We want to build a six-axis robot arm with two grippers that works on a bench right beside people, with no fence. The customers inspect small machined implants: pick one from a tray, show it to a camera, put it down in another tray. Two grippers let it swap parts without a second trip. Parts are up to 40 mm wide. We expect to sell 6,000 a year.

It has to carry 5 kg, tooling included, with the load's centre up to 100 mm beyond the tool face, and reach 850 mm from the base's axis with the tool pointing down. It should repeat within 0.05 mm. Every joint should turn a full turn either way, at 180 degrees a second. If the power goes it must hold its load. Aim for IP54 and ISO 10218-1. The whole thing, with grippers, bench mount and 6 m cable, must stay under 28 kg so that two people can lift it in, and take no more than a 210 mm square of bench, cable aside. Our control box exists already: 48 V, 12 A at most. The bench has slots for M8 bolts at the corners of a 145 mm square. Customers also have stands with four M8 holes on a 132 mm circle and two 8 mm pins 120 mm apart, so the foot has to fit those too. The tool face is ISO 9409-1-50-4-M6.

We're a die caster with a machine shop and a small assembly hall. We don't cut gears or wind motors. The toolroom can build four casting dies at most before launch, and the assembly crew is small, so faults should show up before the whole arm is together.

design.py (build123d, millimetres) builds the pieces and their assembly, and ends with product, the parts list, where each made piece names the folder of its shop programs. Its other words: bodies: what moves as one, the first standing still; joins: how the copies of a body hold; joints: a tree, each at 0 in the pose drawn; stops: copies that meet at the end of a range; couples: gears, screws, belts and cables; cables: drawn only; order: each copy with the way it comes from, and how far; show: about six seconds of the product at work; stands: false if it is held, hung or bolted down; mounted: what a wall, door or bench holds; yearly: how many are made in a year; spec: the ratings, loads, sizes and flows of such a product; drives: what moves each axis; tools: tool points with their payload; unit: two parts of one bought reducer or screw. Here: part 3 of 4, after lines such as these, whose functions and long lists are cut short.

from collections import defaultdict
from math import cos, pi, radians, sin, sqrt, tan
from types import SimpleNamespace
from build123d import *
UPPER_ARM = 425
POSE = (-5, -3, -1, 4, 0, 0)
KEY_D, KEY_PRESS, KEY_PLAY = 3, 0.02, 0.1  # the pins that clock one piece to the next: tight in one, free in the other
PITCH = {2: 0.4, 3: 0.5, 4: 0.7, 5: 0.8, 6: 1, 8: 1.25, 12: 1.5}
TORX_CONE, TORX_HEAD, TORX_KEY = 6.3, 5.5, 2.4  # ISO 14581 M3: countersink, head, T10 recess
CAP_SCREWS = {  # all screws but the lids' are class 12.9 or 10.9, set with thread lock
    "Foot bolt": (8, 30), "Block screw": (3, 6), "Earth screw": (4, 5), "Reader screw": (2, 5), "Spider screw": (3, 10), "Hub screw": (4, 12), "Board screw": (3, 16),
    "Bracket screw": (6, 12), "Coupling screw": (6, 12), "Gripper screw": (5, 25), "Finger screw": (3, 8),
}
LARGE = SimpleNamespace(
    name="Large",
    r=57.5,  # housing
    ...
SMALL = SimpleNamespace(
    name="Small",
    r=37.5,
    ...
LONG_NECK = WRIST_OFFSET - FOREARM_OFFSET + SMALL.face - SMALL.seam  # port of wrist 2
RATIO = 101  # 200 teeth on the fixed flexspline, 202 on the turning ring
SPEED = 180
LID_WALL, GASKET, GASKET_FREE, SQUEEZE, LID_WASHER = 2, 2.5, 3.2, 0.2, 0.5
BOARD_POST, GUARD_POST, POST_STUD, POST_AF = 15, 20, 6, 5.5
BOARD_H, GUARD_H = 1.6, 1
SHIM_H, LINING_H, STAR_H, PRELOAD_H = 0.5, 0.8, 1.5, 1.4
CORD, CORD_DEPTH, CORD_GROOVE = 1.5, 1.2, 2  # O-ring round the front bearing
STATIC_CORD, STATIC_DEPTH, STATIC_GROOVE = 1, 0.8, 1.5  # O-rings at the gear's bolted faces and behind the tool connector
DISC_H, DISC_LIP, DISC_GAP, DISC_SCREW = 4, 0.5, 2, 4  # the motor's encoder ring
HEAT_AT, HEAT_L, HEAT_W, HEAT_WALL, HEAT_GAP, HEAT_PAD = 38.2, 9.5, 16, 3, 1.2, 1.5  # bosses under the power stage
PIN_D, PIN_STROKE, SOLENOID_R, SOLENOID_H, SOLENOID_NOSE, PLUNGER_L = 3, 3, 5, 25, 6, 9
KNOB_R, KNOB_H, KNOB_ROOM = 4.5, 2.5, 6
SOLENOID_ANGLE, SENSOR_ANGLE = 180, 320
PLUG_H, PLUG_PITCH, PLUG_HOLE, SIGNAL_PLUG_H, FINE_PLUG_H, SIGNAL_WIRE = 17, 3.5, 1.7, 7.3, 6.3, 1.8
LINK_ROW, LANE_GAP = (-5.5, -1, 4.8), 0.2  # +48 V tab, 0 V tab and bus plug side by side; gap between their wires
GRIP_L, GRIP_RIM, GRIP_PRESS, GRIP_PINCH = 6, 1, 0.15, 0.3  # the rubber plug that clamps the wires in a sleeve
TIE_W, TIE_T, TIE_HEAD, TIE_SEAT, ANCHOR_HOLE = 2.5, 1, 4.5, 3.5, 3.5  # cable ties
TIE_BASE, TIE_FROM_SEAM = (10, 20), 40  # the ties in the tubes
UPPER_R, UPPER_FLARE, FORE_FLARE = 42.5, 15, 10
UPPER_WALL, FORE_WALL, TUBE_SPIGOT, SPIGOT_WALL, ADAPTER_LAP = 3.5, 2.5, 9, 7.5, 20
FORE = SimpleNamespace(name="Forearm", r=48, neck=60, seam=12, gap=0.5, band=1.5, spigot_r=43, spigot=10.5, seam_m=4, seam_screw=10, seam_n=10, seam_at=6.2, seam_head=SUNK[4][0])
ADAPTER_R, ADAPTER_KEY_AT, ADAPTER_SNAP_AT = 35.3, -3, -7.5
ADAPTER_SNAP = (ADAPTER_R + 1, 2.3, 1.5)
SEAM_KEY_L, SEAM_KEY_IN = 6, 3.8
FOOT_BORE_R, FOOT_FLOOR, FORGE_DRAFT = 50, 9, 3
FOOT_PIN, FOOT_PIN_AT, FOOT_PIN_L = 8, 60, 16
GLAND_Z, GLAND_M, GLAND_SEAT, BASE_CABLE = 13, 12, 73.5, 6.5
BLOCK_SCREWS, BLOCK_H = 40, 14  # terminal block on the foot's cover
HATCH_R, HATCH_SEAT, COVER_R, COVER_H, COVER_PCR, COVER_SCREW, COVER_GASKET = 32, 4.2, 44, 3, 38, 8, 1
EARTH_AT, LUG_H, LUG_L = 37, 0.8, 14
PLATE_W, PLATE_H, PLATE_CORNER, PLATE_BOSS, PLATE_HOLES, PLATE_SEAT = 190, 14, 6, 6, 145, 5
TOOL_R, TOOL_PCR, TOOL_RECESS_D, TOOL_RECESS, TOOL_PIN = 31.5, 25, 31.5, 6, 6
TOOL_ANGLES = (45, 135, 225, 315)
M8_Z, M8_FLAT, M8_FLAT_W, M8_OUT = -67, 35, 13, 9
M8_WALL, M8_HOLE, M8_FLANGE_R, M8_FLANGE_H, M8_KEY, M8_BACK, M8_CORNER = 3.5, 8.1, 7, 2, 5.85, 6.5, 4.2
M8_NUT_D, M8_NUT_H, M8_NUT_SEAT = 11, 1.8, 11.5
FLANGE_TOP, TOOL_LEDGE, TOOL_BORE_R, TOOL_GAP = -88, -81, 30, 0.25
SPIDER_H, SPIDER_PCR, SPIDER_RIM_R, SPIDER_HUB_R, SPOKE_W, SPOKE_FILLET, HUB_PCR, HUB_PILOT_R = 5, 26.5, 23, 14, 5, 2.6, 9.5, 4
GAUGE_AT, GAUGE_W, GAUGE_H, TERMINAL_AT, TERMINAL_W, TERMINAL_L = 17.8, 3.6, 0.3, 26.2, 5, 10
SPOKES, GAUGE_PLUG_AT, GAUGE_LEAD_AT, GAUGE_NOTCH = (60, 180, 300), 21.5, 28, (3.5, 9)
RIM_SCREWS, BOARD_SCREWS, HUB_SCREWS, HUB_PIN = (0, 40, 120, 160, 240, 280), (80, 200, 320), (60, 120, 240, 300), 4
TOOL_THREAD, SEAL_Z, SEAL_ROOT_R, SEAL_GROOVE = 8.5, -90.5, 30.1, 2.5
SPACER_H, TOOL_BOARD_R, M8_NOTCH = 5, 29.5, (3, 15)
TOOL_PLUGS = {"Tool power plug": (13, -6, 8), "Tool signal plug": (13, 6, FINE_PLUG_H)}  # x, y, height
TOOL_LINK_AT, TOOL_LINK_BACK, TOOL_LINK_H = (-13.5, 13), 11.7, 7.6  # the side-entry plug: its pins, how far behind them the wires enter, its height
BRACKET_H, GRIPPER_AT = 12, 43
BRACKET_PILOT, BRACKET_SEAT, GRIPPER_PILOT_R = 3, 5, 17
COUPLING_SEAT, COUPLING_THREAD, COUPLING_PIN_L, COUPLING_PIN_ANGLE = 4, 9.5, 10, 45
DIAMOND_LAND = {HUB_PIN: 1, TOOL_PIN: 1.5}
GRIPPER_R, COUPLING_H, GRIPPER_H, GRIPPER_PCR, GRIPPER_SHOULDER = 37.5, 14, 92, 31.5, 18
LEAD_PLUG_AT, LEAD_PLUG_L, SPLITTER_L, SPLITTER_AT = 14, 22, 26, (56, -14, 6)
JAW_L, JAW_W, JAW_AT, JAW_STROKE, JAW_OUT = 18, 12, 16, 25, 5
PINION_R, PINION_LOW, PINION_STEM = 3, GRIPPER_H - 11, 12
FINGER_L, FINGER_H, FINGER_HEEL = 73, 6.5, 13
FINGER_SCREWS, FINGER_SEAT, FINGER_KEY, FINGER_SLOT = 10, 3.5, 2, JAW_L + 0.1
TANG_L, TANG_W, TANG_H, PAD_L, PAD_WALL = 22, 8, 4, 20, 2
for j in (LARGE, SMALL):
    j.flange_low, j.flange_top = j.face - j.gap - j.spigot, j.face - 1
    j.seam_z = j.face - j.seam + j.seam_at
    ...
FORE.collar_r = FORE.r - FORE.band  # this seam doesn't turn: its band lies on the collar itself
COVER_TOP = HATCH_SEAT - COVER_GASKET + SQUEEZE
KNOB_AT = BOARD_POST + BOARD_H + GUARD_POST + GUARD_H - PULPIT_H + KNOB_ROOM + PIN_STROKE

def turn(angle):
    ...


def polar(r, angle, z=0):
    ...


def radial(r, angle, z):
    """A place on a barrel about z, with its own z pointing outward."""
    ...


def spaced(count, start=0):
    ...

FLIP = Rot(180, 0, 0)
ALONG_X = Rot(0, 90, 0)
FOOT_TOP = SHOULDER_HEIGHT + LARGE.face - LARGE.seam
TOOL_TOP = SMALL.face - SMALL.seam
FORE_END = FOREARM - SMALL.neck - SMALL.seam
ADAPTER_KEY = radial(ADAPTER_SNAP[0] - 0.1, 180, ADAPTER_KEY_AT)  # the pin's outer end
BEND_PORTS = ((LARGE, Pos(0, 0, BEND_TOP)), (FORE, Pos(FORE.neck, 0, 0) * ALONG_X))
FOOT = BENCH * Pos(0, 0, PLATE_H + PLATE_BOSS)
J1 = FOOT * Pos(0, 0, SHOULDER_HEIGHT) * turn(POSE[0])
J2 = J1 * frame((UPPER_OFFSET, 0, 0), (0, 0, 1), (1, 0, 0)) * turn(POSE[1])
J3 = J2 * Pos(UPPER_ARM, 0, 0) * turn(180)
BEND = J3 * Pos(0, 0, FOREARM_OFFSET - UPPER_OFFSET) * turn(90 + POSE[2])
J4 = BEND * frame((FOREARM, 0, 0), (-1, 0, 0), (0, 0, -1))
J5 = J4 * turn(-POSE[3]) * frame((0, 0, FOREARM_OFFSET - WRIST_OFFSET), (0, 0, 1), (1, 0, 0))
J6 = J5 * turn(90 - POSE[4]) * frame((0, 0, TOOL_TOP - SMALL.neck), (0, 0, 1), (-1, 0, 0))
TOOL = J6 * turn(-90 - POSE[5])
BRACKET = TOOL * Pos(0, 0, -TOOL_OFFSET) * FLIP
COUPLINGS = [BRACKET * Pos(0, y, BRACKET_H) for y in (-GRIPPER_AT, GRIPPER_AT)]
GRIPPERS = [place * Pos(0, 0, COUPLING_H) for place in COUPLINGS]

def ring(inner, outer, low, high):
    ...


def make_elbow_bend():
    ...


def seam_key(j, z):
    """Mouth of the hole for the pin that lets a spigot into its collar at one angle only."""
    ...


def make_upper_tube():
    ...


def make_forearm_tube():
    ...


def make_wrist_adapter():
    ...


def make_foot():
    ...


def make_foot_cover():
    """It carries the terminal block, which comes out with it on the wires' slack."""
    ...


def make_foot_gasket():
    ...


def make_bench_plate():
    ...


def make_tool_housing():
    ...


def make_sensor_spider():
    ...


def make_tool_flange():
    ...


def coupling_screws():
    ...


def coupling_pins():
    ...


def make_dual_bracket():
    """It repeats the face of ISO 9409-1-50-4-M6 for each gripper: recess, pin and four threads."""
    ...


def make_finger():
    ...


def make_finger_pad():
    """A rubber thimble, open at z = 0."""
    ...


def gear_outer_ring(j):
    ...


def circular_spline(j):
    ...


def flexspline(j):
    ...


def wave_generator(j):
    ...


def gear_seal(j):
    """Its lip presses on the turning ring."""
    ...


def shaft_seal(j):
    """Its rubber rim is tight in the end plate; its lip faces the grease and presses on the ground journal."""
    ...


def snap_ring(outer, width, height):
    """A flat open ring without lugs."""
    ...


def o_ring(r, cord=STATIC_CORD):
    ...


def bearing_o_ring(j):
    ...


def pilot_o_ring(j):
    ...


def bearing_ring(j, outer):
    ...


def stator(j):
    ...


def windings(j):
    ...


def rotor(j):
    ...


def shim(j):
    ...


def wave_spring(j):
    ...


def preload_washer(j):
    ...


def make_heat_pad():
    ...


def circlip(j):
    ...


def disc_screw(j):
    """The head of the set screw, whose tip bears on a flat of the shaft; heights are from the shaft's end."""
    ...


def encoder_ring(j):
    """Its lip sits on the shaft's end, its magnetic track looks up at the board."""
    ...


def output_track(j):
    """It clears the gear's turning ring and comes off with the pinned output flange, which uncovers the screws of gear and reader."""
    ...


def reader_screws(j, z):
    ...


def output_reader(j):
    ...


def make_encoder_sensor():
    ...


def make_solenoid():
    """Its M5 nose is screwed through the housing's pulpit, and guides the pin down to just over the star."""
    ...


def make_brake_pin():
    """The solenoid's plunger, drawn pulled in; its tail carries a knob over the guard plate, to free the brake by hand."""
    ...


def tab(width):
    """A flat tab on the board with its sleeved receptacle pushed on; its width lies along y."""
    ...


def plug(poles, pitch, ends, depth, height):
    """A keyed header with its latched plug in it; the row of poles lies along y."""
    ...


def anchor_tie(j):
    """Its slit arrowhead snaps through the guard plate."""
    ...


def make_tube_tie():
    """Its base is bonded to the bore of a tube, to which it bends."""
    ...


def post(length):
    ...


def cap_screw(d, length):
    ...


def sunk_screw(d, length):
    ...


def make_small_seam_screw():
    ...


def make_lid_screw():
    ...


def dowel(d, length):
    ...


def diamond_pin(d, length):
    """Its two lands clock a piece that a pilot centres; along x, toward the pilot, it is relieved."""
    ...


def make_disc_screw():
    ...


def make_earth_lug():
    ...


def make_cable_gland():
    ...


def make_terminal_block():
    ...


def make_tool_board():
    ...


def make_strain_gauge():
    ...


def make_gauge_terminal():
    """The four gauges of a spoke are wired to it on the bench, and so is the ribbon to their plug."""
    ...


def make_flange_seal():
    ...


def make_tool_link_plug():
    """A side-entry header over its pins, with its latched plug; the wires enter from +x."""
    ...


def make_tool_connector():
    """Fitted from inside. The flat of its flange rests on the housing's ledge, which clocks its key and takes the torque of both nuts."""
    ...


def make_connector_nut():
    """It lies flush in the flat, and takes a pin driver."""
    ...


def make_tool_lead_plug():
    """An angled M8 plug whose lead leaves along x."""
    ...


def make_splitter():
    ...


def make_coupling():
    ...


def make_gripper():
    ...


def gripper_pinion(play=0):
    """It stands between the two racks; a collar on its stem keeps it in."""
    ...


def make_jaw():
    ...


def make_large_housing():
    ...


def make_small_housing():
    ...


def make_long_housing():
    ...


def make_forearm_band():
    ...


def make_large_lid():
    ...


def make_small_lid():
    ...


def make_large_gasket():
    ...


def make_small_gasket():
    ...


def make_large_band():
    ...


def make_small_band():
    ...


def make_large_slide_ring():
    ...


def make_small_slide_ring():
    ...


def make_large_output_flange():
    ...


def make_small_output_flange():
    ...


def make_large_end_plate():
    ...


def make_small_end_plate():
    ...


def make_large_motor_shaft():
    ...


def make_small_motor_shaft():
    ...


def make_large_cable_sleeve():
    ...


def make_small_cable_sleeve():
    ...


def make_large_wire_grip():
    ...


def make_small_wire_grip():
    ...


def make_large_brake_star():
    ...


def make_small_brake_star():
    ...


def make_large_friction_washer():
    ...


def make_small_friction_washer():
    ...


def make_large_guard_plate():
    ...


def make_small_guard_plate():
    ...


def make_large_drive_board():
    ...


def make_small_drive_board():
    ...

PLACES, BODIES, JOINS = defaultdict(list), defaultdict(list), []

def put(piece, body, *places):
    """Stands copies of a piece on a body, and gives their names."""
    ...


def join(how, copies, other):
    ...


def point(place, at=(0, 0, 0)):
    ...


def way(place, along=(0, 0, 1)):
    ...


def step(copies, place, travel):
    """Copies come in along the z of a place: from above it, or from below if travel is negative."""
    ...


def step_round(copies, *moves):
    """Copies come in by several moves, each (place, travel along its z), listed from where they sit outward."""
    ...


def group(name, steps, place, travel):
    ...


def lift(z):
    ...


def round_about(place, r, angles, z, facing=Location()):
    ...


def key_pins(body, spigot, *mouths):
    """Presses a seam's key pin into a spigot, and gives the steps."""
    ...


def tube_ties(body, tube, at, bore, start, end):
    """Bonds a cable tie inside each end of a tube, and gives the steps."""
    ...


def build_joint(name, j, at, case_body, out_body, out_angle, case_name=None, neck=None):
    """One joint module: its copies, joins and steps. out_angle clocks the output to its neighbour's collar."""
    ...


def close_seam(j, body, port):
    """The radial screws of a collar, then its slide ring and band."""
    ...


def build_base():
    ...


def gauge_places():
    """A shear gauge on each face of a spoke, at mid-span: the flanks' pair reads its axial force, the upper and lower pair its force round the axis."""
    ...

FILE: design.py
def build_tool_flange():
    case, spider, flange = put("Tool housing", "tool", TOOL), put("Sensor spider", "tool", TOOL * lift(TOOL_LEDGE)), put("Tool flange", "tool", TOOL)
    gauges = put("Strain gauge", "tool", *[TOOL * turn(angle) * place for angle in SPOKES for place in gauge_places()])
    terminals = put("Gauge terminal", "tool", *round_about(TOOL, TERMINAL_AT, SPOKES, SPIDER_TOP))
    board = put("Tool board", "tool", TOOL * lift(TOOL_BOARD_TOP - BOARD_H))
    plugs = put("Tool link plug", "tool", TOOL * Pos(*TOOL_LINK_AT, TOOL_BOARD_TOP)) + put("Gauge plug", "tool", *round_about(TOOL, GAUGE_PLUG_AT, SPOKES, TOOL_BOARD_TOP))
    plugs += [put(piece, "tool", TOOL * Pos(x, y, TOOL_BOARD_TOP))[0] for piece, (x, y, _) in TOOL_PLUGS.items()]
    connector = [{"put": put("Tool connector", "tool", M8)}, step(put("Connector seal", "tool", M8 * lift(-M8_WALL - STATIC_DEPTH / 2)), M8, 20)]
    pin = put("Hub pin", "tool", TOOL * Pos(HUB_PCR, 0, TOOL_LEDGE - SPIDER_H))
    join("press", pin, flange)
    join("glue", gauges + terminals, spider)
    join("solder", plugs, board)
    return [
        {"put": case},
        *group("gauged spider", [{"put": spider}, *(step([gauge], place, 3) for gauge, place in zip(gauges, PLACES["Strain gauge"])), step(terminals, TOOL, 10)], TOOL, 50),
        step(put("Spider screw", "tool", *round_about(TOOL, SPIDER_PCR, RIM_SCREWS, SPIDER_TOP)), TOOL, 50),
        *group("sealed flange", [{"put": flange}, step(pin, TOOL, 20), step(put("Flange seal", "tool", TOOL * lift(SEAL_Z)), TOOL, 20)], TOOL, -30),
        step(put("Hub screw", "tool", *round_about(TOOL, HUB_PCR, HUB_SCREWS, SPIDER_TOP)), TOOL, 50),
        {"group": "tool connector", "steps": connector},
        step_round(["@tool connector"], (M8, -15), (TOOL, 35)),
        step(put("Connector nut", "tool", M8), M8, 20),
        step(put("Board spacer", "tool", *round_about(TOOL, SPIDER_PCR, BOARD_SCREWS, SPIDER_TOP)), TOOL, 50),
        *group("tool board", [{"put": board}, step(plugs, TOOL, 20)], TOOL, 40),
        step(put("Board screw", "tool", *round_about(TOOL, SPIDER_PCR, BOARD_SCREWS, TOOL_BOARD_TOP)), TOOL, 50),
    ]


def build_grippers():
    bracket, pin = put("Dual bracket", "tool", BRACKET), put("Bracket pin", "tool", BRACKET * Pos(TOOL_PCR, 0, -5))
    dowels = put("Coupling pin", "tool", *[BRACKET * Pos(x, y, BRACKET_H - COUPLING_PIN_L / 2) * turn(side * COUPLING_PIN_ANGLE) for side, (x, y) in zip((-1, 1), coupling_pins())])  # the press's ram holds each by its flats
    join("press", pin + dowels, bracket)
    steps = [
        *group("bracket", [{"put": bracket}, step(pin, BRACKET, -20), step(dowels, BRACKET, 20)], BRACKET, 20),
        step(put("Bracket screw", "tool", *round_about(BRACKET, TOOL_PCR, TOOL_ANGLES, BRACKET_SEAT)), BRACKET, 30),
        step(put("Coupling", "tool", *COUPLINGS), BRACKET, 20),
        step(put("Coupling screw", "tool", *[BRACKET * Pos(x, y, BRACKET_H + COUPLING_SEAT) for x, y in coupling_screws()]), BRACKET, 30),
    ]
    for number, at in enumerate(GRIPPERS, 1):
        jaws = {f"gripper {number} jaw {letter}": at * Pos(0, side * JAW_AT, 0) for letter, side in JAW_SIDES}
        steps.append(step(put("Gripper", "tool", at) + put("Gripper pinion", f"gripper {number} pinion", at) + [put("Jaw", body, place * turn(180 * k))[0] for k, (body, place) in enumerate(jaws.items())], at, 20))
        steps.append(step(put("Gripper screw", "tool", *round_about(at, GRIPPER_PCR, TOOL_ANGLES, GRIPPER_SHOULDER)), at, 110))
        for body, place in jaws.items():
            seat = place * lift(GRIPPER_H + JAW_OUT)
            tip = seat * Pos(FINGER_L - FINGER_HEEL - PAD_L, 0, FINGER_H - TANG_H / 2) * ALONG_X
            finger, pad = put("Finger", body, seat), put("Finger pad", body, tip)
            join("press", pad, finger)
            steps += [step(finger, at, 20), step(put("Finger screw", body, *round_about(seat, FINGER_SCREWS / 2, (0, 180), FINGER_SEAT)), at, 20), step(pad, tip, 30)]
    return steps


def build_arm():
    """From the bench outward; each neighbour's spigot slides into its collar before that seam is closed."""
    base, shoulder, elbow, wrist_1, wrist_2, wrist_3 = MODULES
    upright, along = J2 * ALONG_X, BEND * ALONG_X
    end, key_at = along * lift(FORE_END) * turn(180), LARGE.neck + LARGE.seam_at
    upper, tube, adapter = put("Upper tube", "upper arm", upright), put("Forearm tube", "forearm", along), put("Wrist adapter", "forearm", end)
    key = put("Key pin", "forearm", end * ADAPTER_KEY * lift(-SEAM_KEY_L))
    join("press", key, adapter)
    join("glue", adapter, tube)
    upper_steps = [{"put": upper}, *key_pins("upper arm", upper, *[upright * seam_key(LARGE, z) for z in (key_at, UPPER_ARM - key_at)])]
    upper_steps += tube_ties("upper arm", upper, upright, UPPER_R - UPPER_WALL, LARGE.neck + LARGE.seam, UPPER_ARM - LARGE.neck - LARGE.seam)
    adapter_steps = [
        {"put": adapter},
        step(key, end * ADAPTER_KEY, 10),
        *key_pins("forearm", adapter, end * seam_key(SMALL, SMALL.seam - SMALL.seam_at)),
        step(put("Adapter snap ring", "forearm", end * lift(ADAPTER_SNAP_AT)), end, -20),
    ]
    forearm_steps = [{"put": tube}, *key_pins("forearm", tube, along * seam_key(FORE, FORE.neck + FORE.seam_at)), *group("wrist adapter", adapter_steps, along, 30)]
    forearm_steps += tube_ties("forearm", tube, along, SMALL.r - FORE_WALL, FORE.neck + FORE.seam, FORE_END)
    return [
        *group("base joint", base.steps, J1, 30),
        *close_seam(LARGE, "foot", FOOT * lift(FOOT_TOP)),
        *group("shoulder joint", shoulder.steps, base.port, 30),
        *close_seam(LARGE, base.body, base.port),
        *group("upper tube", upper_steps, shoulder.port, 30),
        *close_seam(LARGE, shoulder.body, shoulder.port),
        *group("elbow joint", elbow.steps, shoulder.port, 30),
        *close_seam(LARGE, elbow.body, elbow.port),
        step(put("Elbow bend", "forearm", BEND), BEND, -30),
        *close_seam(LARGE, "forearm", BEND * BEND_PORTS[0][1]),
        *group("forearm tube", forearm_steps, along, 30),
        *close_seam(FORE, "forearm", BEND * BEND_PORTS[1][1]),
        *(s for m in (wrist_1, wrist_2, wrist_3) for s in group(f"{m.name} joint", m.steps, m.port, -30) + close_seam(SMALL, m.body, m.port)),
        *group("tool flange", build_tool_flange(), TOOL, -30),
        *close_seam(SMALL, "tool", TOOL * lift(TOOL_TOP)),
        *(s for m in MODULES for s in m.closing),
    ]


PLUGS = {"motor": "Motor plug", "encoder": "Encoder plug", "brake": "Brake plug"}
JAW_SIDES = (("a", 1), ("b", -1))
SPIDER_TOP = TOOL_LEDGE + SPIDER_H
TOOL_BOARD_TOP = SPIDER_TOP + SPACER_H + BOARD_H
M8 = TOOL * radial(M8_FLAT, 0, M8_Z)
SPLITTER = BRACKET * Pos(SPLITTER_AT) * lift(SPLITTER_L) * FLIP

ORDER = build_base()
MODULES = [
    build_joint("base", LARGE, J1, "turret", "foot", -POSE[0]),
    build_joint("shoulder", LARGE, J2, "upper arm", "turret", 180 - POSE[1]),
    build_joint("elbow", LARGE, J3, "upper arm", "forearm", 90 + POSE[2]),
    build_joint("wrist 1", SMALL, J4, "forearm", "first wrist", 180 - POSE[3]),
    build_joint("wrist 2", SMALL, J5, "first wrist", "second wrist", 90 - POSE[4], "Long housing", LONG_NECK),
    build_joint("wrist 3", SMALL, J6, "second wrist", "tool", -90 - POSE[5]),
]
ORDER += build_arm() + build_grippers() + [step(put("Tool lead plug", "tool", M8), M8, 20), step(put("Splitter", "tool", SPLITTER), M8, 30)]


# ================================================================ cable runs
RISE, FALL, INWARD, OUTWARD = (0, 0, 1), (0, 0, -1), (-1, 0, 0), (1, 0, 0)
CORES = (("red rubber", -1), ("black rubber", 0), ("white plastic", 1))  # +48 V, 0 V, bus lead: finish, lane in a sleeve
LINK_H = (PLUG_H, PLUG_H, SIGNAL_PLUG_H)
BLOCK_TOP = COVER_TOP + BLOCK_H


def run(body, place, *stations):
    return [[body, point(place, at), way(place, along)] for at, along in stations]


def backward(stations):
    return [[body, at, [-v for v in along]] for body, at, along in stations[::-1]]


def over_the_edge(j, y, plug_r, plug_h):
    """Up through a notch in the board's edge, and over into a plug."""
    top, bend = j.board_top + plug_h, (j.wire_r - plug_r) / 2
    return [((j.wire_r, y, j.board), RISE), ((j.wire_r, y, top), RISE), ((j.wire_r - bend, y, top + bend), INWARD), ((plug_r, y, top), FALL)]


def port_run(m, lane):
    """From the port's mouth through its window to the board."""
    j = m.j
    y = lane * LARGE.lane
    return run(m.body, m.at, ((j.wire_r + j.wire_bend, y, 0), INWARD), ((j.wire_r, y, j.wire_bend), RISE), *over_the_edge(j, LINK_ROW[lane + 1], j.plug_r, LINK_H[lane + 1]))

def shaft_run(m, lane):
    """From the board to the tie on the guard plate, then in a free arch into the sleeve and down to its grip: the wires twist only between tie and grip."""
    j, (r, angle) = m.j, m.j.shaft_plug
    y, spread, bend, tied = lane * j.lane, LINK_ROW[lane + 1], j.wire_bend, j.guard + GUARD_H + TIE_SEAT + j.wire / 2
    stations = [((r, spread, j.board_top + h), RISE) for h in sorted({LINK_H[lane + 1], PLUG_H})]
    stations += [((j.anchor_r + side * TIE_W / 2, y, tied), INWARD) for side in (1, -1)]
    stations += [((bend, y, j.sleeve_top + bend), INWARD), ((0, y, j.sleeve_top), FALL)]
    stations += [(polar(y, 90 + share * m.twist, j.sleeve_top + share * (j.sleeve_low - j.sleeve_top)), FALL) for share in (1 / 3, 2 / 3)]
    return run(m.body, m.at * turn(angle), *stations) + run(m.out, m.at * turn(angle + m.twist), *(((0, y, j.sleeve_low + z), FALL) for z in (GRIP_L, -GRIP_RIM)))


def tied_run(body, tie, lane):
    """Through one of the ties in the tubes."""
    return run(body, PLACES["Tube tie"][tie], *(((side * TIE_HEAD / 2, lane * LARGE.lane, TIE_SEAT + LARGE.wire / 2), OUTWARD) for side in (-1, 1)))


def tool_loop(lane):
    """A loop round the axis, long enough to plug in the tool flange before it is pushed home."""
    (x, y), r, first = TOOL_LINK_AT, LARGE.wire_bend, SMALL.wire_bend
    z, low = SMALL.sleeve_low - GRIP_RIM - first, TOOL_BOARD_TOP + TOOL_LINK_H / 2
    turns = [(-first, 0, z, 180), (-first - r, -r, z, 270), (-first, -2 * r, z, 0), (0, -2 * r, z, 0), (r, -r, z, 90), (r, y - r, low + 1, 90), (0, y, low, 180), (x + TOOL_LINK_BACK, y, low, 180)]
    return [station for *at, heading in turns for station in run("tool", TOOL * Pos(*at) * turn(heading), ((0, -lane * SMALL.lane, 0), OUTWARD))]


def harness(lane):
    """One core of the seven wire sets from the foot to the tool board."""
    # A set comes crimped and tested. Its ends pass sleeves (bores 15 and 7.5) and windows one by one: 6.8 over the corners at most in the wrists.
    # Each set but the upper tube's is threaded up its sleeve and anchored before the joint is fitted. The first and last are plugged in on their slack; all other ends lie under the lids.
    # A full turn shortens a wire by 0.7; the arch over each sleeve gives 6.
    base, shoulder, elbow, wrist_1, wrist_2, wrist_3 = MODULES
    big = lane * LARGE.lane
    r = 20 - 2.5 * lane
    coil = [(polar(r, angle, 72 - angle / 15), polar(1, angle + 90)) for angle in range(90, 451, 90)]  # lets the foot's cover come out
    block = run("foot", FOOT, ((9, big, 74), OUTWARD), ((r, 10, 71), (0, 1, 0)), *coil, ((-r, 10, 38), (0, -1, 0)), ((-10, 3 * lane, 34), OUTWARD), ((-3, 5 * lane, BLOCK_TOP), FALL))
    bend = run("forearm", BEND, ((0, big, 35), FALL), ((35, big, 0), OUTWARD))
    forearm = tied_run("forearm", 2, -lane) + tied_run("forearm", 3, -lane) + run("forearm", BEND, ((FORE_END, big, 0), OUTWARD))
    tube = tied_run("upper arm", 0, -lane) + run("upper arm", J2, ((UPPER_ARM / 2, 0, UPPER_R - 12 + 2 * big), OUTWARD)) + tied_run("upper arm", 1, lane)
    sets = [
        (LARGE, shaft_run(base, lane) + block),
        (LARGE, shaft_run(shoulder, lane) + port_run(base, lane)),
        (LARGE, backward(port_run(shoulder, lane)) + tube + port_run(elbow, lane)),
        (LARGE, shaft_run(elbow, lane) + bend + forearm + port_run(wrist_1, lane)),
        (SMALL, shaft_run(wrist_1, lane) + port_run(wrist_2, lane)),
        (SMALL, shaft_run(wrist_2, lane) + port_run(wrist_3, lane)),
        (SMALL, shaft_run(wrist_3, lane) + tool_loop(lane)),
    ]
    return [(j.wire, stations) for j, stations in sets]


def joint_leads(m):
    """The three phases, the output encoder's lead and the solenoid's pair."""
    j, leads = m.j, []
    z, bend = j.stack_top + 2.3, j.wire_bend
    for lane, finish in zip((-1, 0, 1), ("yellow plastic", "blue plastic", "orange plastic")):
        y = lane * PLUG_PITCH
        stations = [((j.stator_r - j.stator_rim - 0.5, y, z), OUTWARD), ((j.wire_r - bend, y, z), OUTWARD), ((j.wire_r, y, z + bend), RISE), *over_the_edge(j, y, j.plug_r, PLUG_H)]
        leads.append({"d": j.wire, "finish": finish, "through": run(m.body, m.at * turn(j.motor_angle), *stations)})
    stations = [((j.gear_pcr, 0, j.ring_low), RISE), ((j.gear_pcr, 0, j.ledge + j.ledge_h + 2), RISE), *over_the_edge(j, 0, j.plugs["encoder"][0], FINE_PLUG_H)]
    leads.append({"d": SIGNAL_WIRE, "finish": "grey plastic", "through": run(m.body, m.at * turn(j.reader_angle), *stations)})
    top = j.board_top + SIGNAL_PLUG_H
    start, end = Vector(polar(j.pin_at, SOLENOID_ANGLE, top + 4.5)), Vector(polar(*j.brake_plug, top + 4.5))
    along = (end - start).normalized()
    for side, finish in ((-0.6, "red rubber"), (0.6, "black rubber")):
        beside = Vector(0, 0, side).cross(along)
        stations = [(start + beside + along * SOLENOID_R, along), (end + beside - along * 4.5, along), (end + beside - Vector(0, 0, 4.5), FALL)]
        leads.append({"d": 1, "finish": finish, "through": run(m.body, m.at, *stations)})
    return leads


def gauge_leads():
    """Each gauge's three fine wires, round the spoke to its terminal strip, and the six-core ribbon from there past the board's edge to its plug."""
    pad_r, pad_z, beside = TERMINAL_AT - TERMINAL_W / 4, SPIDER_TOP + GAUGE_H + 0.2, SPOKE_W / 2 + 1.8
    wires = [[((GAUGE_AT + GAUGE_W / 4, 0, pad_z), OUTWARD), ((pad_r, 0.8, pad_z), OUTWARD)]]
    for y, z, side, out, pad in ((SPOKE_W / 2 + GAUGE_H, SPIDER_TOP - 3, 1, 0, 4), (SPOKE_W / 2 + GAUGE_H, SPIDER_TOP - 3, -1, 0, 2.4), (GAUGE_W / 2, TOOL_LEDGE - GAUGE_H, -1, 0.8, 4)):
        wires.append([((GAUGE_AT, side * y, z), (0, side, 0)), ((GAUGE_AT, side * (beside + out), SPIDER_TOP - 1.3), RISE), ((GAUGE_AT + 2, side * (beside + out), pad_z + 0.2), OUTWARD), ((pad_r, side * pad, pad_z), OUTWARD)])
    top, bend = TOOL_BOARD_TOP + FINE_PLUG_H, (GAUGE_LEAD_AT - GAUGE_PLUG_AT) / 2
    ribbon = [((GAUGE_LEAD_AT, 0, SPIDER_TOP + GAUGE_H), RISE), ((GAUGE_LEAD_AT, 0, top + 3), RISE), ((GAUGE_LEAD_AT - bend, 0, top + 3 + bend), INWARD), ((GAUGE_PLUG_AT, 0, top + 3), FALL), ((GAUGE_PLUG_AT, 0, top), FALL)]
    return [(0.5, wire) for wire in wires] + [(0.7, ribbon)]


def other_leads():
    """The base cable, the leads in the tool flange, and the grippers' lead."""
    # The base cable goes on for 6 m to its plug at the control box
    base = run("foot", FOOT, ((COVER_PCR, 0, GLAND_Z), OUTWARD), ((GLAND_SEAT + 24, 0, GLAND_Z), OUTWARD), ((127, -23, 6), (0.4, -0.85, -0.3)), ((150, -95, BASE_CABLE / 2 - PLATE_H - PLATE_BOSS), (0.3, -0.95, 0)))
    leads = [(BASE_CABLE, base)]
    for x, y, height in TOOL_PLUGS.values():
        top = TOOL_BOARD_TOP + height
        leads.append((1.5, run("tool", TOOL, ((x, y, top), RISE), ((x + 4.5, y, top + 4.5), OUTWARD), ((M8_FLAT - M8_BACK, y / 4, M8_Z), OUTWARD))))
    leads += [(d, run("tool", TOOL * turn(angle), *stations)) for angle in SPOKES for d, stations in gauge_leads()]
    leads.append((3.5, run("tool", M8, ((LEAD_PLUG_L, 0, LEAD_PLUG_AT), OUTWARD)) + run("tool", SPLITTER, ((0, 0, SPLITTER_L), FALL))))
    for side, place in zip((1, -1), COUPLINGS):
        loop = run("tool", place, ((SPLITTER_AT[0], 0, 20), FALL), ((GRIPPER_R + 4, 0, COUPLING_H / 2), INWARD))
        leads.append((3.5, run("tool", SPLITTER, ((0, side * 2, 0), FALL)) + loop))
    return [{"d": d, "finish": "black rubber", "through": stations} for d, stations in leads]


def foot_leads():
    """The base cable's cores, in a slack arch to the terminal block, and the earth lead from there to the foot."""
    leads = []
    for finish, lane in (*CORES, ("green plastic", 2)):
        y, root = 5 * lane, 1.5 * (lane - 0.5)
        leads.append((finish, [((COVER_PCR, root, GLAND_Z), INWARD), ((27, y, 26), RISE), ((15, y, 38), INWARD), ((3, y, BLOCK_TOP), FALL)]))
    leads.append(("green plastic", [((-3, 10, BLOCK_TOP), RISE), ((-9, 6, 28), (-0.8, -0.6, 0)), ((-15, 0, 20), FALL), ((LUG_L - EARTH_AT, 0, FOOT_FLOOR + 2.2), INWARD)]))
    return [{"d": LARGE.wire, "finish": finish, "through": run("foot", FOOT, *stations)} for finish, stations in leads]


def copies(name, piece):
    return [place * piece for place in PLACES[name]]


if __name__ == "__main__":
    assembly = Compound(children=[
        *copies("Bench plate", make_bench_plate()),  # Bench plate
        *copies("Foot", make_foot()),  # Foot
        *copies("Large housing", make_large_housing()),  # Large housing
        *copies("Small housing", make_small_housing()),  # Small housing
        *copies("Long housing", make_long_housing()),  # Long housing
        *copies("Upper tube", make_upper_tube()),  # Upper tube
        *copies("Elbow bend", make_elbow_bend()),  # Elbow bend
        *copies("Forearm tube", make_forearm_tube()),  # Forearm tube
        *copies("Wrist adapter", make_wrist_adapter()),  # Wrist adapter
        *copies("Forearm band", make_forearm_band()),  # Forearm band
        *copies("Large lid", make_large_lid()),  # Large lid
        *copies("Large gasket", make_large_gasket()),  # Large gasket
        *copies("Large band", make_large_band()),  # Large band
        *copies("Large slide ring", make_large_slide_ring()),  # Large slide ring
        *copies("Large output flange", make_large_output_flange()),  # Large output flange
        *copies("Large end plate", make_large_end_plate()),  # Large end plate
        *copies("Large motor shaft", make_large_motor_shaft()),  # Large motor shaft
        *copies("Large cable sleeve", make_large_cable_sleeve()),  # Large cable sleeve
        *copies("Large wire grip", make_large_wire_grip()),  # Large wire grip
        *copies("Large anchor tie", anchor_tie(LARGE)),  # Large anchor tie
        *copies("Large brake star", make_large_brake_star()),  # Large brake star
        *copies("Large guard plate", make_large_guard_plate()),  # Large guard plate
        *copies("Large drive board", make_large_drive_board()),  # Large drive board
        *copies("Large stator", stator(LARGE)),  # Large stator
        *copies("Large windings", windings(LARGE)),  # Large windings
        *copies("Large rotor", rotor(LARGE)),  # Large rotor
        *copies("Large gear outer ring", gear_outer_ring(LARGE)),  # Large gear outer ring
        *copies("Large flexspline", flexspline(LARGE)),  # Large flexspline
        *copies("Large circular spline", circular_spline(LARGE)),  # Large circular spline
        *copies("Large wave generator", wave_generator(LARGE)),  # Large wave generator
        *copies("Large gear seal", gear_seal(LARGE)),  # Large gear seal
        *copies("Large output track", output_track(LARGE)),  # Large output track
        *copies("Large output reader", output_reader(LARGE)),  # Large output reader
        *copies("Large encoder ring", encoder_ring(LARGE)),  # Large encoder ring
        *copies("Large preload washer", preload_washer(LARGE)),  # Large preload washer
        *copies("Large shaft seal", shaft_seal(LARGE)),  # Large shaft seal
        *copies("Large snap ring", snap_ring(*LARGE.snap)),  # Large snap ring
        *copies("Large bearing O-ring", bearing_o_ring(LARGE)),  # Large bearing O-ring
        *copies("Large pilot O-ring", pilot_o_ring(LARGE)),  # Large pilot O-ring
        *copies("Large rim O-ring", o_ring(LARGE.rim_cord_r)),  # Large rim O-ring
        *copies("Large gear pin", dowel(KEY_D, LARGE.gear_pin)),  # Large gear pin
        *copies("Large wave spring", wave_spring(LARGE)),  # Large wave spring
        *copies("Large circlip", circlip(LARGE)),  # Large circlip
        *copies("Large friction washer", make_large_friction_washer()),  # Large friction washer
        *copies("Large support washer", shim(LARGE)),  # Large support washer
        *copies("Large bearing outer ring", bearing_ring(LARGE, outer=True)),  # Large bearing outer ring
        *copies("Large bearing inner ring", bearing_ring(LARGE, outer=False)),  # Large bearing inner ring
        *copies("Large gear screw", cap_screw(LARGE.gear_m, LARGE.gear_screw)),  # Large gear screw
        *copies("Large output screw", cap_screw(LARGE.gear_m, LARGE.out_screw)),  # Large output screw
        *copies("Large seam screw", sunk_screw(LARGE.seam_m, LARGE.seam_screw)),  # Large seam screw
        *copies("Small lid", make_small_lid()),  # Small lid
        *copies("Small gasket", make_small_gasket()),  # Small gasket
        *copies("Small band", make_small_band()),  # Small band
        *copies("Small slide ring", make_small_slide_ring()),  # Small slide ring
        *copies("Small output flange", make_small_output_flange()),  # Small output flange
        *copies("Small end plate", make_small_end_plate()),  # Small end plate
        *copies("Small motor shaft", make_small_motor_shaft()),  # Small motor shaft
        *copies("Small cable sleeve", make_small_cable_sleeve()),  # Small cable sleeve
        *copies("Small wire grip", make_small_wire_grip()),  # Small wire grip
        *copies("Small anchor tie", anchor_tie(SMALL)),  # Small anchor tie
        *copies("Small brake star", make_small_brake_star()),  # Small brake star
        *copies("Small guard plate", make_small_guard_plate()),  # Small guard plate
        *copies("Small drive board", make_small_drive_board()),  # Small drive board
        *copies("Small stator", stator(SMALL)),  # Small stator
        *copies("Small windings", windings(SMALL)),  # Small windings
        *copies("Small rotor", rotor(SMALL)),  # Small rotor
        *copies("Small gear outer ring", gear_outer_ring(SMALL)),  # Small gear outer ring
        *copies("Small flexspline", flexspline(SMALL)),  # Small flexspline
        *copies("Small circular spline", circular_spline(SMALL)),  # Small circular spline
        *copies("Small wave generator", wave_generator(SMALL)),  # Small wave generator
        *copies("Small gear seal", gear_seal(SMALL)),  # Small gear seal
        *copies("Small output track", output_track(SMALL)),  # Small output track
        *copies("Small output reader", output_reader(SMALL)),  # Small output reader
        *copies("Small encoder ring", encoder_ring(SMALL)),  # Small encoder ring
        *copies("Small preload washer", preload_washer(SMALL)),  # Small preload washer
        *copies("Small shaft seal", shaft_seal(SMALL)),  # Small shaft seal
        *copies("Small snap ring", snap_ring(*SMALL.snap)),  # Small snap ring
        *copies("Small bearing O-ring", bearing_o_ring(SMALL)),  # Small bearing O-ring
        *copies("Small pilot O-ring", pilot_o_ring(SMALL)),  # Small pilot O-ring
        *copies("Small rim O-ring", o_ring(SMALL.rim_cord_r)),  # Small rim O-ring
        *copies("Small gear pin", dowel(KEY_D, SMALL.gear_pin)),  # Small gear pin
        *copies("Small wave spring", wave_spring(SMALL)),  # Small wave spring
        *copies("Small circlip", circlip(SMALL)),  # Small circlip
        *copies("Small friction washer", make_small_friction_washer()),  # Small friction washer
        *copies("Small support washer", shim(SMALL)),  # Small support washer
        *copies("Small bearing outer ring", bearing_ring(SMALL, outer=True)),  # Small bearing outer ring
        *copies("Small bearing inner ring", bearing_ring(SMALL, outer=False)),  # Small bearing inner ring
        *copies("Small gear screw", cap_screw(SMALL.gear_m, SMALL.gear_screw)),  # Small gear screw
        *copies("Small output screw", cap_screw(SMALL.gear_m, SMALL.out_screw)),  # Small output screw
        *copies("Small seam screw", make_small_seam_screw()),  # Small seam screw
        *copies("Encoder sensor", make_encoder_sensor()),  # Encoder sensor
        *copies("Solenoid", make_solenoid()),  # Solenoid
        *copies("Brake pin", make_brake_pin()),  # Brake pin
        *copies("Brake knob", ring(1, KNOB_R, 0, KNOB_H)),  # Brake knob
        *copies("Disc screw", make_disc_screw()),  # Disc screw
        *copies("Heat pad", make_heat_pad()),  # Heat pad
        *copies("Key pin", dowel(KEY_D, SEAM_KEY_L)),  # Key pin
        *copies("Adapter snap ring", snap_ring(*ADAPTER_SNAP)),  # Adapter snap ring
        *copies("Tube tie", make_tube_tie()),  # Tube tie
        *copies("Foot cover", make_foot_cover()),  # Foot cover
        *copies("Foot gasket", make_foot_gasket()),  # Foot gasket
        *copies("Cover screw", sunk_screw(3, COVER_SCREW)),  # Cover screw
        *copies("Earth lug", make_earth_lug()),  # Earth lug
        *copies("Earth screw", cap_screw(*CAP_SCREWS["Earth screw"])),  # Earth screw
        *copies("Lid screw", make_lid_screw()),  # Lid screw
        *copies("Terminal block", make_terminal_block()),  # Terminal block
        *copies("Cable gland", make_cable_gland()),  # Cable gland
        *copies("Tool housing", make_tool_housing()),  # Tool housing
        *copies("Sensor spider", make_sensor_spider()),  # Sensor spider
        *copies("Tool flange", make_tool_flange()),  # Tool flange
        *copies("Flange seal", make_flange_seal()),  # Flange seal
        *copies("Strain gauge", make_strain_gauge()),  # Strain gauge
        *copies("Gauge terminal", make_gauge_terminal()),  # Gauge terminal
        *copies("Tool board", make_tool_board()),  # Tool board
        *copies("Tool connector", make_tool_connector()),  # Tool connector
        *copies("Connector seal", o_ring(4.25 + STATIC_CORD / 2)),  # Connector seal
        *copies("Connector nut", make_connector_nut()),  # Connector nut
        *copies("Tool lead plug", make_tool_lead_plug()),  # Tool lead plug
        *copies("Splitter", make_splitter()),  # Splitter
        *copies("Dual bracket", make_dual_bracket()),  # Dual bracket
        *copies("Coupling", make_coupling()),  # Coupling
        *copies("Gripper", make_gripper()),  # Gripper
        *copies("Jaw", make_jaw()),  # Jaw
        *copies("Finger", make_finger()),  # Finger
        *copies("Finger pad", make_finger_pad()),  # Finger pad
        *copies("Gripper pinion", gripper_pinion()),  # Gripper pinion
        *copies("Tab 2.8", tab(2.8)),  # Tab 2.8
        *copies("Tab 4.8", tab(4.8)),  # Tab 4.8
        *copies("Tab 6.3", tab(6.3)),  # Tab 6.3
        *copies("Link plug", plug(3, 1.25, 4.5, 4.2, SIGNAL_PLUG_H)),  # Link plug
        *copies("Motor plug", plug(3, PLUG_PITCH, 5, 5.3, PLUG_H)),  # Motor plug
        *copies("Encoder plug", plug(4, 1, 3, 3.6, FINE_PLUG_H)),  # Encoder plug
        *copies("Brake plug", plug(2, 1.25, 4.5, 4.2, SIGNAL_PLUG_H)),  # Brake plug
        *copies("Tool link plug", make_tool_link_plug()),  # Tool link plug
        *copies("Tool power plug", plug(4, 2, 3.9, 4.5, TOOL_PLUGS["Tool power plug"][2])),  # Tool power plug
        *copies("Gauge plug", plug(6, 1, 3, 3.6, FINE_PLUG_H)),  # Gauge plug
        *copies("Tool signal plug", plug(4, 1, 3, 3.6, FINE_PLUG_H)),  # Tool signal plug
        *copies("Post 6", post(6)),  # Post 6
        *copies("Post 12", post(12)),  # Post 12
        *copies("Post 15", post(BOARD_POST)),  # Post 15
        *copies("Post 20", post(GUARD_POST)),  # Post 20
        *copies("Board spacer", ring(1.6, 3, 0, SPACER_H)),  # Board spacer
        *copies("Lid washer", ring(1.5, 3, 0, LID_WASHER)),  # Lid washer
        *copies("Hub pin", diamond_pin(HUB_PIN, 2 * SPIDER_H)),  # Hub pin
        *copies("Foot pin", dowel(FOOT_PIN, FOOT_PIN_L)),  # Foot pin
        *copies("Bracket pin", dowel(TOOL_PIN, 14)),  # Bracket pin
        *copies("Coupling pin", diamond_pin(TOOL_PIN, COUPLING_PIN_L)),  # Coupling pin
        *copies("Foot bolt", cap_screw(*CAP_SCREWS["Foot bolt"])),  # Foot bolt
        *copies("Block screw", cap_screw(*CAP_SCREWS["Block screw"])),  # Block screw
        *copies("Reader screw", cap_screw(*CAP_SCREWS["Reader screw"])),  # Reader screw
        *copies("Spider screw", cap_screw(*CAP_SCREWS["Spider screw"])),  # Spider screw
        *copies("Hub screw", cap_screw(*CAP_SCREWS["Hub screw"])),  # Hub screw
        *copies("Board screw", cap_screw(*CAP_SCREWS["Board screw"])),  # Board screw
        *copies("Bracket screw", cap_screw(*CAP_SCREWS["Bracket screw"])),  # Bracket screw
        *copies("Coupling screw", cap_screw(*CAP_SCREWS["Coupling screw"])),  # Coupling screw
        *copies("Gripper screw", cap_screw(*CAP_SCREWS["Gripper screw"])),  # Gripper screw
        *copies("Finger screw", cap_screw(*CAP_SCREWS["Finger screw"])),  # Finger screw
    ])


# ================================================================ the product
def thread(male, d, place, depth, pitch=None):
    """A thread from a place down its own z."""
    return {"male": male, "d": d, "pitch": pitch or PITCH[d], "from": point(place), "to": point(place, (0, 0, -depth))}


def made(name, material, finish, **more):
    return {name: {"folder": name.lower().replace(" ", "_"), "material": material, "finish": finish, **more}}


def bought(name, sold_as, material, finish, grams, **more):
    return {name: {"bought": sold_as, "material": material, "finish": finish, "grams": grams, **more}}


def bought_diamond_pin(name, d, length, grams):
    return bought(name, f"diamond locating pin {d} x {length}, shank m6, head g6 with lands of {DIAMOND_LAND[d]}, hardened and ground", "hardened steel", "steel", grams)


GREY, BLUE, BRIGHT = "#8d8b88 paint", "#9cc6ea plastic", "aluminium"
GRIPPER_UNIT = "electric parallel servo gripper 24 V 1 A, 50 stroke, 130 N, self-locking rack drive, RS-485"
SOLENOID_UNIT = "tubular pull solenoid 12 V 2 W, 48 V for 0.1 s to pull in, 10 x 25, stroke 3, M5 nose, with 0.4 N return spring and M2 tail rod"


def sized_pieces(j, motor, torques, bearing, spring, grams):
    n = j.name
    gear = f"strain wave reducer, high-torque hat type with crossed roller bearing, size {j.gear_size}, 200 and 202 teeth, {torques}, rim sealed to the outer ring, drilled and slotted to order for pins and reader"
    encoder = f"absolute magnetic ring encoder {2 * j.spigot_r - 1:g}, 19 bit, BiSS-C, 3.3 V"
    shaft = f"{2 * j.brake_r:g}"
    return {
        **made(f"{n} housing", "aluminium A380", GREY),
        **made(f"{n} lid", "PC-ABS", BLUE),
        **made(f"{n} gasket", "silicone", "black rubber"),
        **made(f"{n} band", "rubber NBR", "black rubber"),
        **made(f"{n} slide ring", "PTFE", "white plastic", flexible=True),
        **made(f"{n} output flange", "aluminium 7075-T6", BRIGHT),
        **made(f"{n} end plate", "aluminium 6061-T6", BRIGHT),
        **made(f"{n} motor shaft", "alloy steel 42CrMo4", "steel"),
        **made(f"{n} cable sleeve", "acetal (POM)", "black plastic"),
        **made(f"{n} wire grip", "rubber NBR", "black rubber"),
        **made(f"{n} brake star", "maraging steel 18Ni300, aged", "steel"),
        **made(f"{n} friction washer", "phosphor bronze", "bronze"),
        **made(f"{n} guard plate", "stainless steel 304", "stainless steel"),
        **made(f"{n} drive board", "FR4", "green"),
        **bought(f"{n} stator", motor, "laminated silicon steel", "steel", grams["stack"]),
        **bought(f"{n} windings", motor, "copper, potted", "copper", grams["coils"]),
        **bought(f"{n} rotor", motor, "steel ring with neodymium magnets", "nickel", grams["rotor"]),
        **bought(f"{n} gear outer ring", gear, "bearing steel", "steel", grams["ring"], threads=[thread(False, 2, place, 5) for place in reader_screws(j, j.ring_low)]),
        **bought(f"{n} flexspline", gear, "alloy steel", "steel", grams["hat"]),
        **bought(f"{n} circular spline", gear, "bearing steel", "steel", grams["spline"], threads=[thread(False, j.gear_m, place, 2 * j.gear_m) for place in round_about(Location(), j.out_pcr, spaced(j.out_n), j.flange_top, FLIP)]),
        **bought(f"{n} wave generator", gear, "bearing steel", "steel", grams["cam"]),
        **bought(f"{n} gear seal", gear, "rubber NBR", "black rubber", grams["seal"]),
        **bought(f"{n} bearing outer ring", bearing, "bearing steel", "steel", 0.65 * grams["bearing"]),
        **bought(f"{n} bearing inner ring", bearing, "bearing steel", "steel", 0.35 * grams["bearing"]),
        **bought(f"{n} output track", f"{encoder}: track", "stainless steel with a magnetic layer", "blackened steel", grams["track"]),
        **bought(f"{n} output reader", f"{encoder}: read head", "glass-epoxy board", "green", 1),
        **bought(f"{n} encoder ring", f"magnetic encoder ring {2 * j.encoder_r} on an aluminium set screw hub, bore {shaft}", "aluminium", "black paint", grams["disc"], threads=[thread(False, 2, disc_screw(j) * lift(2), DISC_SCREW + 2 - j.flat)]),
        **bought(f"{n} preload washer", f"wave washer for bearings of {2 * j.race_r}, {j.preload_strip} thick, free height 2.4, 30 N at {PRELOAD_H}", "spring steel", "steel", 0.03 * j.race_r, flexible=True),
        **bought(f"{n} shaft seal", f"rotary shaft seal, slim type G, {2 * j.journal_r:g} x {2 * j.shaft_seal_r:g} x {j.shaft_seal_h}, NBR", "rubber NBR", "black rubber", grams["lip"]),
        **bought(f"{n} snap ring", f"snap ring for bores SB {2 * j.race_r} x {j.snap[2]}, a circlip without lugs, groove {2 * j.snap[0]}", "spring steel", "blackened steel", grams["snap"], flexible=True),
        f"{n} bearing O-ring": {"bought": f"ORING {2 * j.race_r - 0.5}x{CORD}"},
        f"{n} pilot O-ring": {"bought": f"ORING {2 * (j.pilot_r - STATIC_CORD)}x{STATIC_CORD}"},
        f"{n} rim O-ring": {"bought": f"ORING {2 * j.rim_cord_r - STATIC_CORD:g}x{STATIC_CORD}"},
        **bought(f"{n} anchor tie", f"push-mount cable tie {TIE_W} x 100 for a {ANCHOR_HOLE} hole, nylon, 80 N", "PA66", "black plastic", 0.2, flexible=True),
        f"{n} gear pin": {"bought": f"ISO2338 {KEY_D}x{j.gear_pin}"},
        **bought(f"{n} support washer", f"shim ring {shaft} x {2 * j.shim_r:g} x 0.5, steel, DIN 988, picked from 0.2 to 0.8", "spring steel", "steel", grams["shim"]),
        **bought(f"{n} wave spring", spring, "spring steel", "steel", grams["spring"], flexible=True),
        **bought(f"{n} circlip", f"shaft circlip DIN 471 {shaft} x {j.clip_h}, groove {2 * j.groove_r} x {j.clip_h + 0.1:.1f}", "spring steel", "blackened steel", grams["shim"], flexible=True),
        f"{n} gear screw": {"bought": f"ISO4762 M{j.gear_m}x{j.gear_screw}"},
        f"{n} output screw": {"bought": f"ISO4762 M{j.gear_m}x{j.out_screw}"},
    }


def module_joints(m, on, moves):
    at, axis = point(m.at), way(m.at)
    # The coil holds a brake pin up, and the solenoid's own spring holds it down
    return [
        {"name": m.name, "type": "hinge", "on": on, "moves": moves, "at": at, "axis": axis, "range": [-360, 360]},
        {"name": m.spin, "type": "hinge", "on": m.body, "moves": m.spin, "at": at, "axis": axis},
        {"name": m.slip, "type": "hinge", "on": m.spin, "moves": m.slip, "at": at, "axis": axis, "holds_by": m.washer + m.star},
        {"name": m.catch, "type": "slide", "on": m.body, "moves": m.catch, "at": point(m.at, polar(m.j.pin_at, SOLENOID_ANGLE, m.j.pulpit)), "axis": axis, "range": [-PIN_STROKE, 0], "holds_by": m.pin + m.solenoid},
    ]


LINKS = ("foot", "turret", "upper arm", "forearm", "first wrist", "second wrist", "tool")
SHUT = JAW_W / 2 - JAW_AT

product = {
    "name": "Six-axis collaborative robot arm, 5 kg, 850 mm, with two grippers",
    "yearly": 6000,
    "pieces": {
        **sized_pieces(
            LARGE, "frameless torque motor 85 x 23, bore 29, 48 V, 3100 rpm, 1.8 N m at 11 A rms, 3.9 N m peak",
            "87 N m for full life at 2000 rpm, 140 N m mean, 204 N m repeated peak, 369 N m momentary",
            "thin section bearing 6806-2RS C3, 30 x 42 x 7, radial, sealed, 2.9 kN", "nested wave spring washer 25.4 x 34, 3 turns of 0.45, free height 3.9, 400 N at 2.4",
            dict(stack=290, coils=170, rotor=190, ring=440, hat=100, spline=390, cam=130, seal=4, lip=3.3, snap=3.3, bearing=26, track=30, disc=9, shim=1.8, spring=4.4),
        ),
        **sized_pieces(
            SMALL, "frameless torque motor 50 x 14, bore 16, 48 V, 3100 rpm, 0.42 N m at 3.4 A rms, 1.2 N m peak",
            "10 N m for full life at 2000 rpm, 14 N m mean, 36 N m repeated peak, 70 N m momentary",
            "thin section bearing 6803-2RS C3, 17 x 26 x 5, radial, sealed, 2.2 kN", "nested wave spring washer 14.4 x 19, 4 turns of 0.2, free height 2.6, 100 N at 1.5",
            dict(stack=70, coils=45, rotor=50, ring=160, hat=34, spline=115, cam=25, seal=2, lip=1.3, snap=1.2, bearing=8, track=14, disc=5, shim=0.6, spring=0.8),
        ),
        **made("Long housing", "aluminium A380", GREY),
        **made("Elbow bend", "aluminium A356", GREY),
        **made("Bench plate", "aluminium 6061-T6", "#2b4670 anodised aluminium"),
        **made("Foot", "aluminium 6061-T6", BRIGHT),
        **made("Foot cover", "aluminium 5052-H32", BRIGHT),
        **made("Foot gasket", "rubber NBR", "black rubber"),
        **made("Upper tube", "aluminium 6061-T6", BRIGHT),
        **made("Forearm tube", "aluminium 6061-T6", BRIGHT),
        **made("Wrist adapter", "aluminium 6061-T6", BRIGHT),
        **made("Forearm band", "rubber NBR", "black rubber"),
        **made("Tool housing", "aluminium 6061-T6", BRIGHT),
        **made("Sensor spider", "aluminium 7075-T6", BRIGHT),
        **made("Tool flange", "aluminium 7075-T6", BRIGHT),
        **made("Tool board", "FR4", "green"),
        **made("Dual bracket", "aluminium 6061-T6", BRIGHT),
        **made("Finger", "aluminium 7075-T6", "#55575a anodised aluminium"),
        **made("Finger pad", "silicone", "#c9b99a rubber"),
        **bought("Encoder sensor", "magnetic encoder sensor for a pole ring, 3.3 V, ABZ, 16384 steps", "epoxy", "black plastic", 0.2),
        **bought("Solenoid", SOLENOID_UNIT, "zinc steel", "zinc steel", 10, threads=[thread(True, 5, Location(), SOLENOID_NOSE)]),
        **bought("Brake pin", SOLENOID_UNIT, "hardened steel", "steel", 2.6, threads=[thread(True, 2, lift(KNOB_AT + KNOB_H), KNOB_H + 1)]),
        **bought("Brake knob", "knurled nut M2, low type, 9 across, aluminium, with pre-applied thread lock", "aluminium", BRIGHT, 0.4, threads=[thread(False, 2, lift(KNOB_H), KNOB_H)]),
        **bought("Heat pad", f"thermal gap pad {HEAT_L} x {HEAT_W} x {HEAT_PAD}, 5 W/m K, insulating, self-adhesive", "silicone", "grey rubber", 0.7),
        **{name: entry for width, amperes in ((2.8, 10), (4.8, 16), (6.3, 25)) for name, entry in bought(
            f"Tab {width}", f"quick-connect board tab terminal {width} x 0.8 with its sleeved, locking receptacle, {amperes} A", "brass", "tin", round(0.2 * width, 1)).items()},
        **bought("Adapter snap ring", "snap ring for bores SB 72 x 1.5, a circlip without lugs", "spring steel", "blackened steel", 5.6, flexible=True),
        **bought("Earth lug", "ring terminal M4, bare, 2.5 mm2", "copper", "tin", 1),
        **bought("Link plug", "JST GH header with its plug, 3 poles, keyed, 1 A", "PA66", "white plastic", 0.3),
        **bought("Motor plug", "Amass MR30 motor header with its plug, 3 poles, keyed, 15 A", "PA66", "black plastic", 2.5),
        **bought("Encoder plug", "JST SH header with its plug, 4 poles, keyed, 1 A", "PA66", "white plastic", 0.2),
        **bought("Brake plug", "JST GH header with its plug, 2 poles, keyed, 1 A", "PA66", "white plastic", 0.2),
        **bought("Tool link plug", "JST XA side-entry header with its latched plug, 5 poles, keyed, 3 A, for 0.08 to 0.5 mm2", "PA66", "white plastic", 1.2),
        **bought("Tool power plug", "JST PH header with its plug, 4 poles, keyed, 2 A", "PA66", "white plastic", 0.5),
        **bought("Gauge plug", "JST SH header with its plug, 6 poles, keyed, 1 A", "PA66", "white plastic", 0.3),
        **bought("Tube tie", f"cable tie {TIE_W} x 100 on a bonding base {TIE_BASE[0]} x {TIE_BASE[1]}, nylon, 80 N", "PA66", "black plastic", 0.5, flexible=True),
        **bought("Tool signal plug", "JST SH header with its plug, 4 poles, keyed, 1 A", "PA66", "white plastic", 0.2),
        **{name: entry for length in (6, 12, BOARD_POST, GUARD_POST) for name, entry in bought(
            f"Post {length}", f"male-female hexagon standoff M3 x {length} + 6, 5.5 across flats, brass", "brass", "nickel", round(0.22 * length, 1),
            threads=[thread(True, 3, Location(), POST_STUD), thread(False, 3, lift(length), min(POST_STUD, length - 1.5))]).items()},
        **bought("Terminal block", "pluggable terminal block, 6 poles, keyed, 2.5 mm2, 20 A", "PA66", "grey plastic", 14),
        **bought("Cable gland", "cable gland M12 x 1.5 with bend relief, for 6.5 cable", "PA66", "black plastic", 4, threads=[thread(True, GLAND_M, Location(), 8)]),
        **bought("Strain gauge", "foil strain gauge, shear pattern, half bridge, 1000 ohm", "polyimide", "orange plastic", 0.01),
        **bought("Gauge terminal", "bondable solder terminal strip for strain gauges, 6 pads", "polyimide", "copper", 0.03),
        **bought("Board spacer", "aluminium round spacer M3 x 5, plain, outside 6", "aluminium", BRIGHT, 0.3),
        **bought("Tool connector", "circular connector M8 A, 8 pins, male, panel, rear mount, flange with a flat, with pigtails, 30 V, 1.5 A", "brass", "nickel", 5, threads=[thread(True, 8, lift(M8_OUT), M8_OUT + M8_WALL, 1)]),
        **bought("Connector nut", "slotted ring nut M8 x 1 for panel connectors, 11 across", "brass", "nickel", 0.7, threads=[thread(False, 8, Location(), M8_NUT_H, 1)]),
        **bought("Tool lead plug", "angled M8 plug, 8 poles, moulded on the grippers' lead", "TPU", "black plastic", 6, threads=[thread(False, 8, lift(9), 6, 1)]),
        **bought("Splitter", "Y splitter, moulded on the grippers' lead", "TPU", "black plastic", 4),
        **bought("Coupling", "gripper coupling 75 for ISO 9409-1-50-4-M6, with spring contacts and lead", "aluminium", "black paint", 140, threads=[thread(False, 5, place, 10) for place in round_about(Location(), GRIPPER_PCR, TOOL_ANGLES, COUPLING_H)]),
        **bought("Gripper", GRIPPER_UNIT, "aluminium", "black paint", 800),
        **bought("Gripper pinion", GRIPPER_UNIT, "steel", "steel", 3),

        **bought("Jaw", GRIPPER_UNIT, "stainless steel", "blackened steel", 25, threads=[thread(False, 3, place, JAW_OUT + 0.5) for place in round_about(Location(), FINGER_SCREWS / 2, (0, 180), GRIPPER_H + JAW_OUT)]),
        **{name: {"bought": f"ISO4762 M{d}x{length}"} for name, (d, length) in CAP_SCREWS.items()},
        **bought("Lid washer", "sealing washer 3 x 6 x 0.5, polyamide", "PA66", "white plastic", 0.02),
        **bought_diamond_pin("Hub pin", HUB_PIN, 2 * SPIDER_H, 0.8),
        "Lid screw": {"bought": "ISO7380 M3x6"},
        "Large seam screw": {"bought": f"ISO10642 M{LARGE.seam_m}x{LARGE.seam_screw}"},
        **bought("Small seam screw", f"countersunk screw ISO 14581 M{SMALL.seam_m}x{SMALL.seam_screw} with T10 recess", "steel", "blackened steel", 0.5, threads=[thread(True, SMALL.seam_m, lift((SMALL.seam_m - TORX_CONE) / 2), SMALL.seam_screw + (SMALL.seam_m - TORX_CONE) / 2)]),
        "Disc screw": {"bought": f"ISO4026 M2x{DISC_SCREW}"},
        "Cover screw": {"bought": f"ISO10642 M3x{COVER_SCREW}"},
        "Key pin": {"bought": f"ISO2338 {KEY_D}x{SEAM_KEY_L}"},
        **bought_diamond_pin("Coupling pin", TOOL_PIN, COUPLING_PIN_L, 1.8),
        "Foot pin": {"bought": f"ISO2338 {FOOT_PIN}x{FOOT_PIN_L}"},
        "Bracket pin": {"bought": f"ISO2338 {TOOL_PIN}x14"},
        "Flange seal": {"bought": "ORING 60x2"},
        "Connector seal": {"bought": f"ORING 8.5x{STATIC_CORD}"},
    },
    "bodies": dict(BODIES),
    "joins": JOINS,
    "joints": [
        *(joint for m, on, moves in zip(MODULES, LINKS, LINKS[1:]) for joint in module_joints(m, on, moves)),
        *({"name": f"gripper {number} jaw {letter}", "type": "slide", "on": "tool", "moves": f"gripper {number} jaw {letter}", "at": point(at, (0, side * JAW_AT, GRIPPER_H)), "axis": way(at, (0, side, 0)), "range": [SHUT, SHUT + JAW_STROKE]}
          for number, at in enumerate(GRIPPERS, 1) for letter, side in JAW_SIDES),
        *({"name": f"gripper {number} pinion", "type": "hinge", "on": "tool", "moves": f"gripper {number} pinion", "at": point(at, (0, 0, PINION_LOW)), "axis": way(at)} for number, at in enumerate(GRIPPERS, 1)),
    ],
    "couples": [
        {"follows": m.spin, "drive": m.name, "ratio": RATIO if moves == m.out else -RATIO, "between": m.cam + (m.spline if moves == m.out else m.flex), "unit": True}
        for m, moves in zip(MODULES, LINKS[1:])
    ] + [
        couple for number in (1, 2) for couple in (
            {"follows": f"gripper {number} pinion", "drive": f"gripper {number} jaw a", "ratio": 1 / radians(PINION_R), "between": [f"Gripper pinion-{number}", f"Jaw-{2 * number - 1}"], "unit": True},
            {"follows": f"gripper {number} jaw b", "drive": f"gripper {number} pinion", "ratio": radians(PINION_R), "between": [f"Jaw-{2 * number}", f"Gripper pinion-{number}"], "unit": True},
        )
    ],
    "drives": [
        *({"joint": m.name, "by": m.stator + m.rotor, "rated": m.j.rated, "peak": m.j.peak, "speed": SPEED, "brake": True} for m in MODULES),
        *({"joint": f"gripper {number} jaw a", "by": [f"Gripper-{number}", f"Jaw-{2 * number - 1}"], "rated": 130, "peak": 130, "speed": 75, "brake": True} for number in (1, 2)),
    ],
    "stops": [{"joint": m.catch, "at": end, "between": m.pin + m.solenoid} for m in MODULES for end in (-PIN_STROKE, 0)],
    "tools": [{"on": "Tool flange-1", "at": point(BRACKET), "payload_kg": 5}],  # tooling counts as payload: bracket and grippers leave 2.5 kg for the fingers
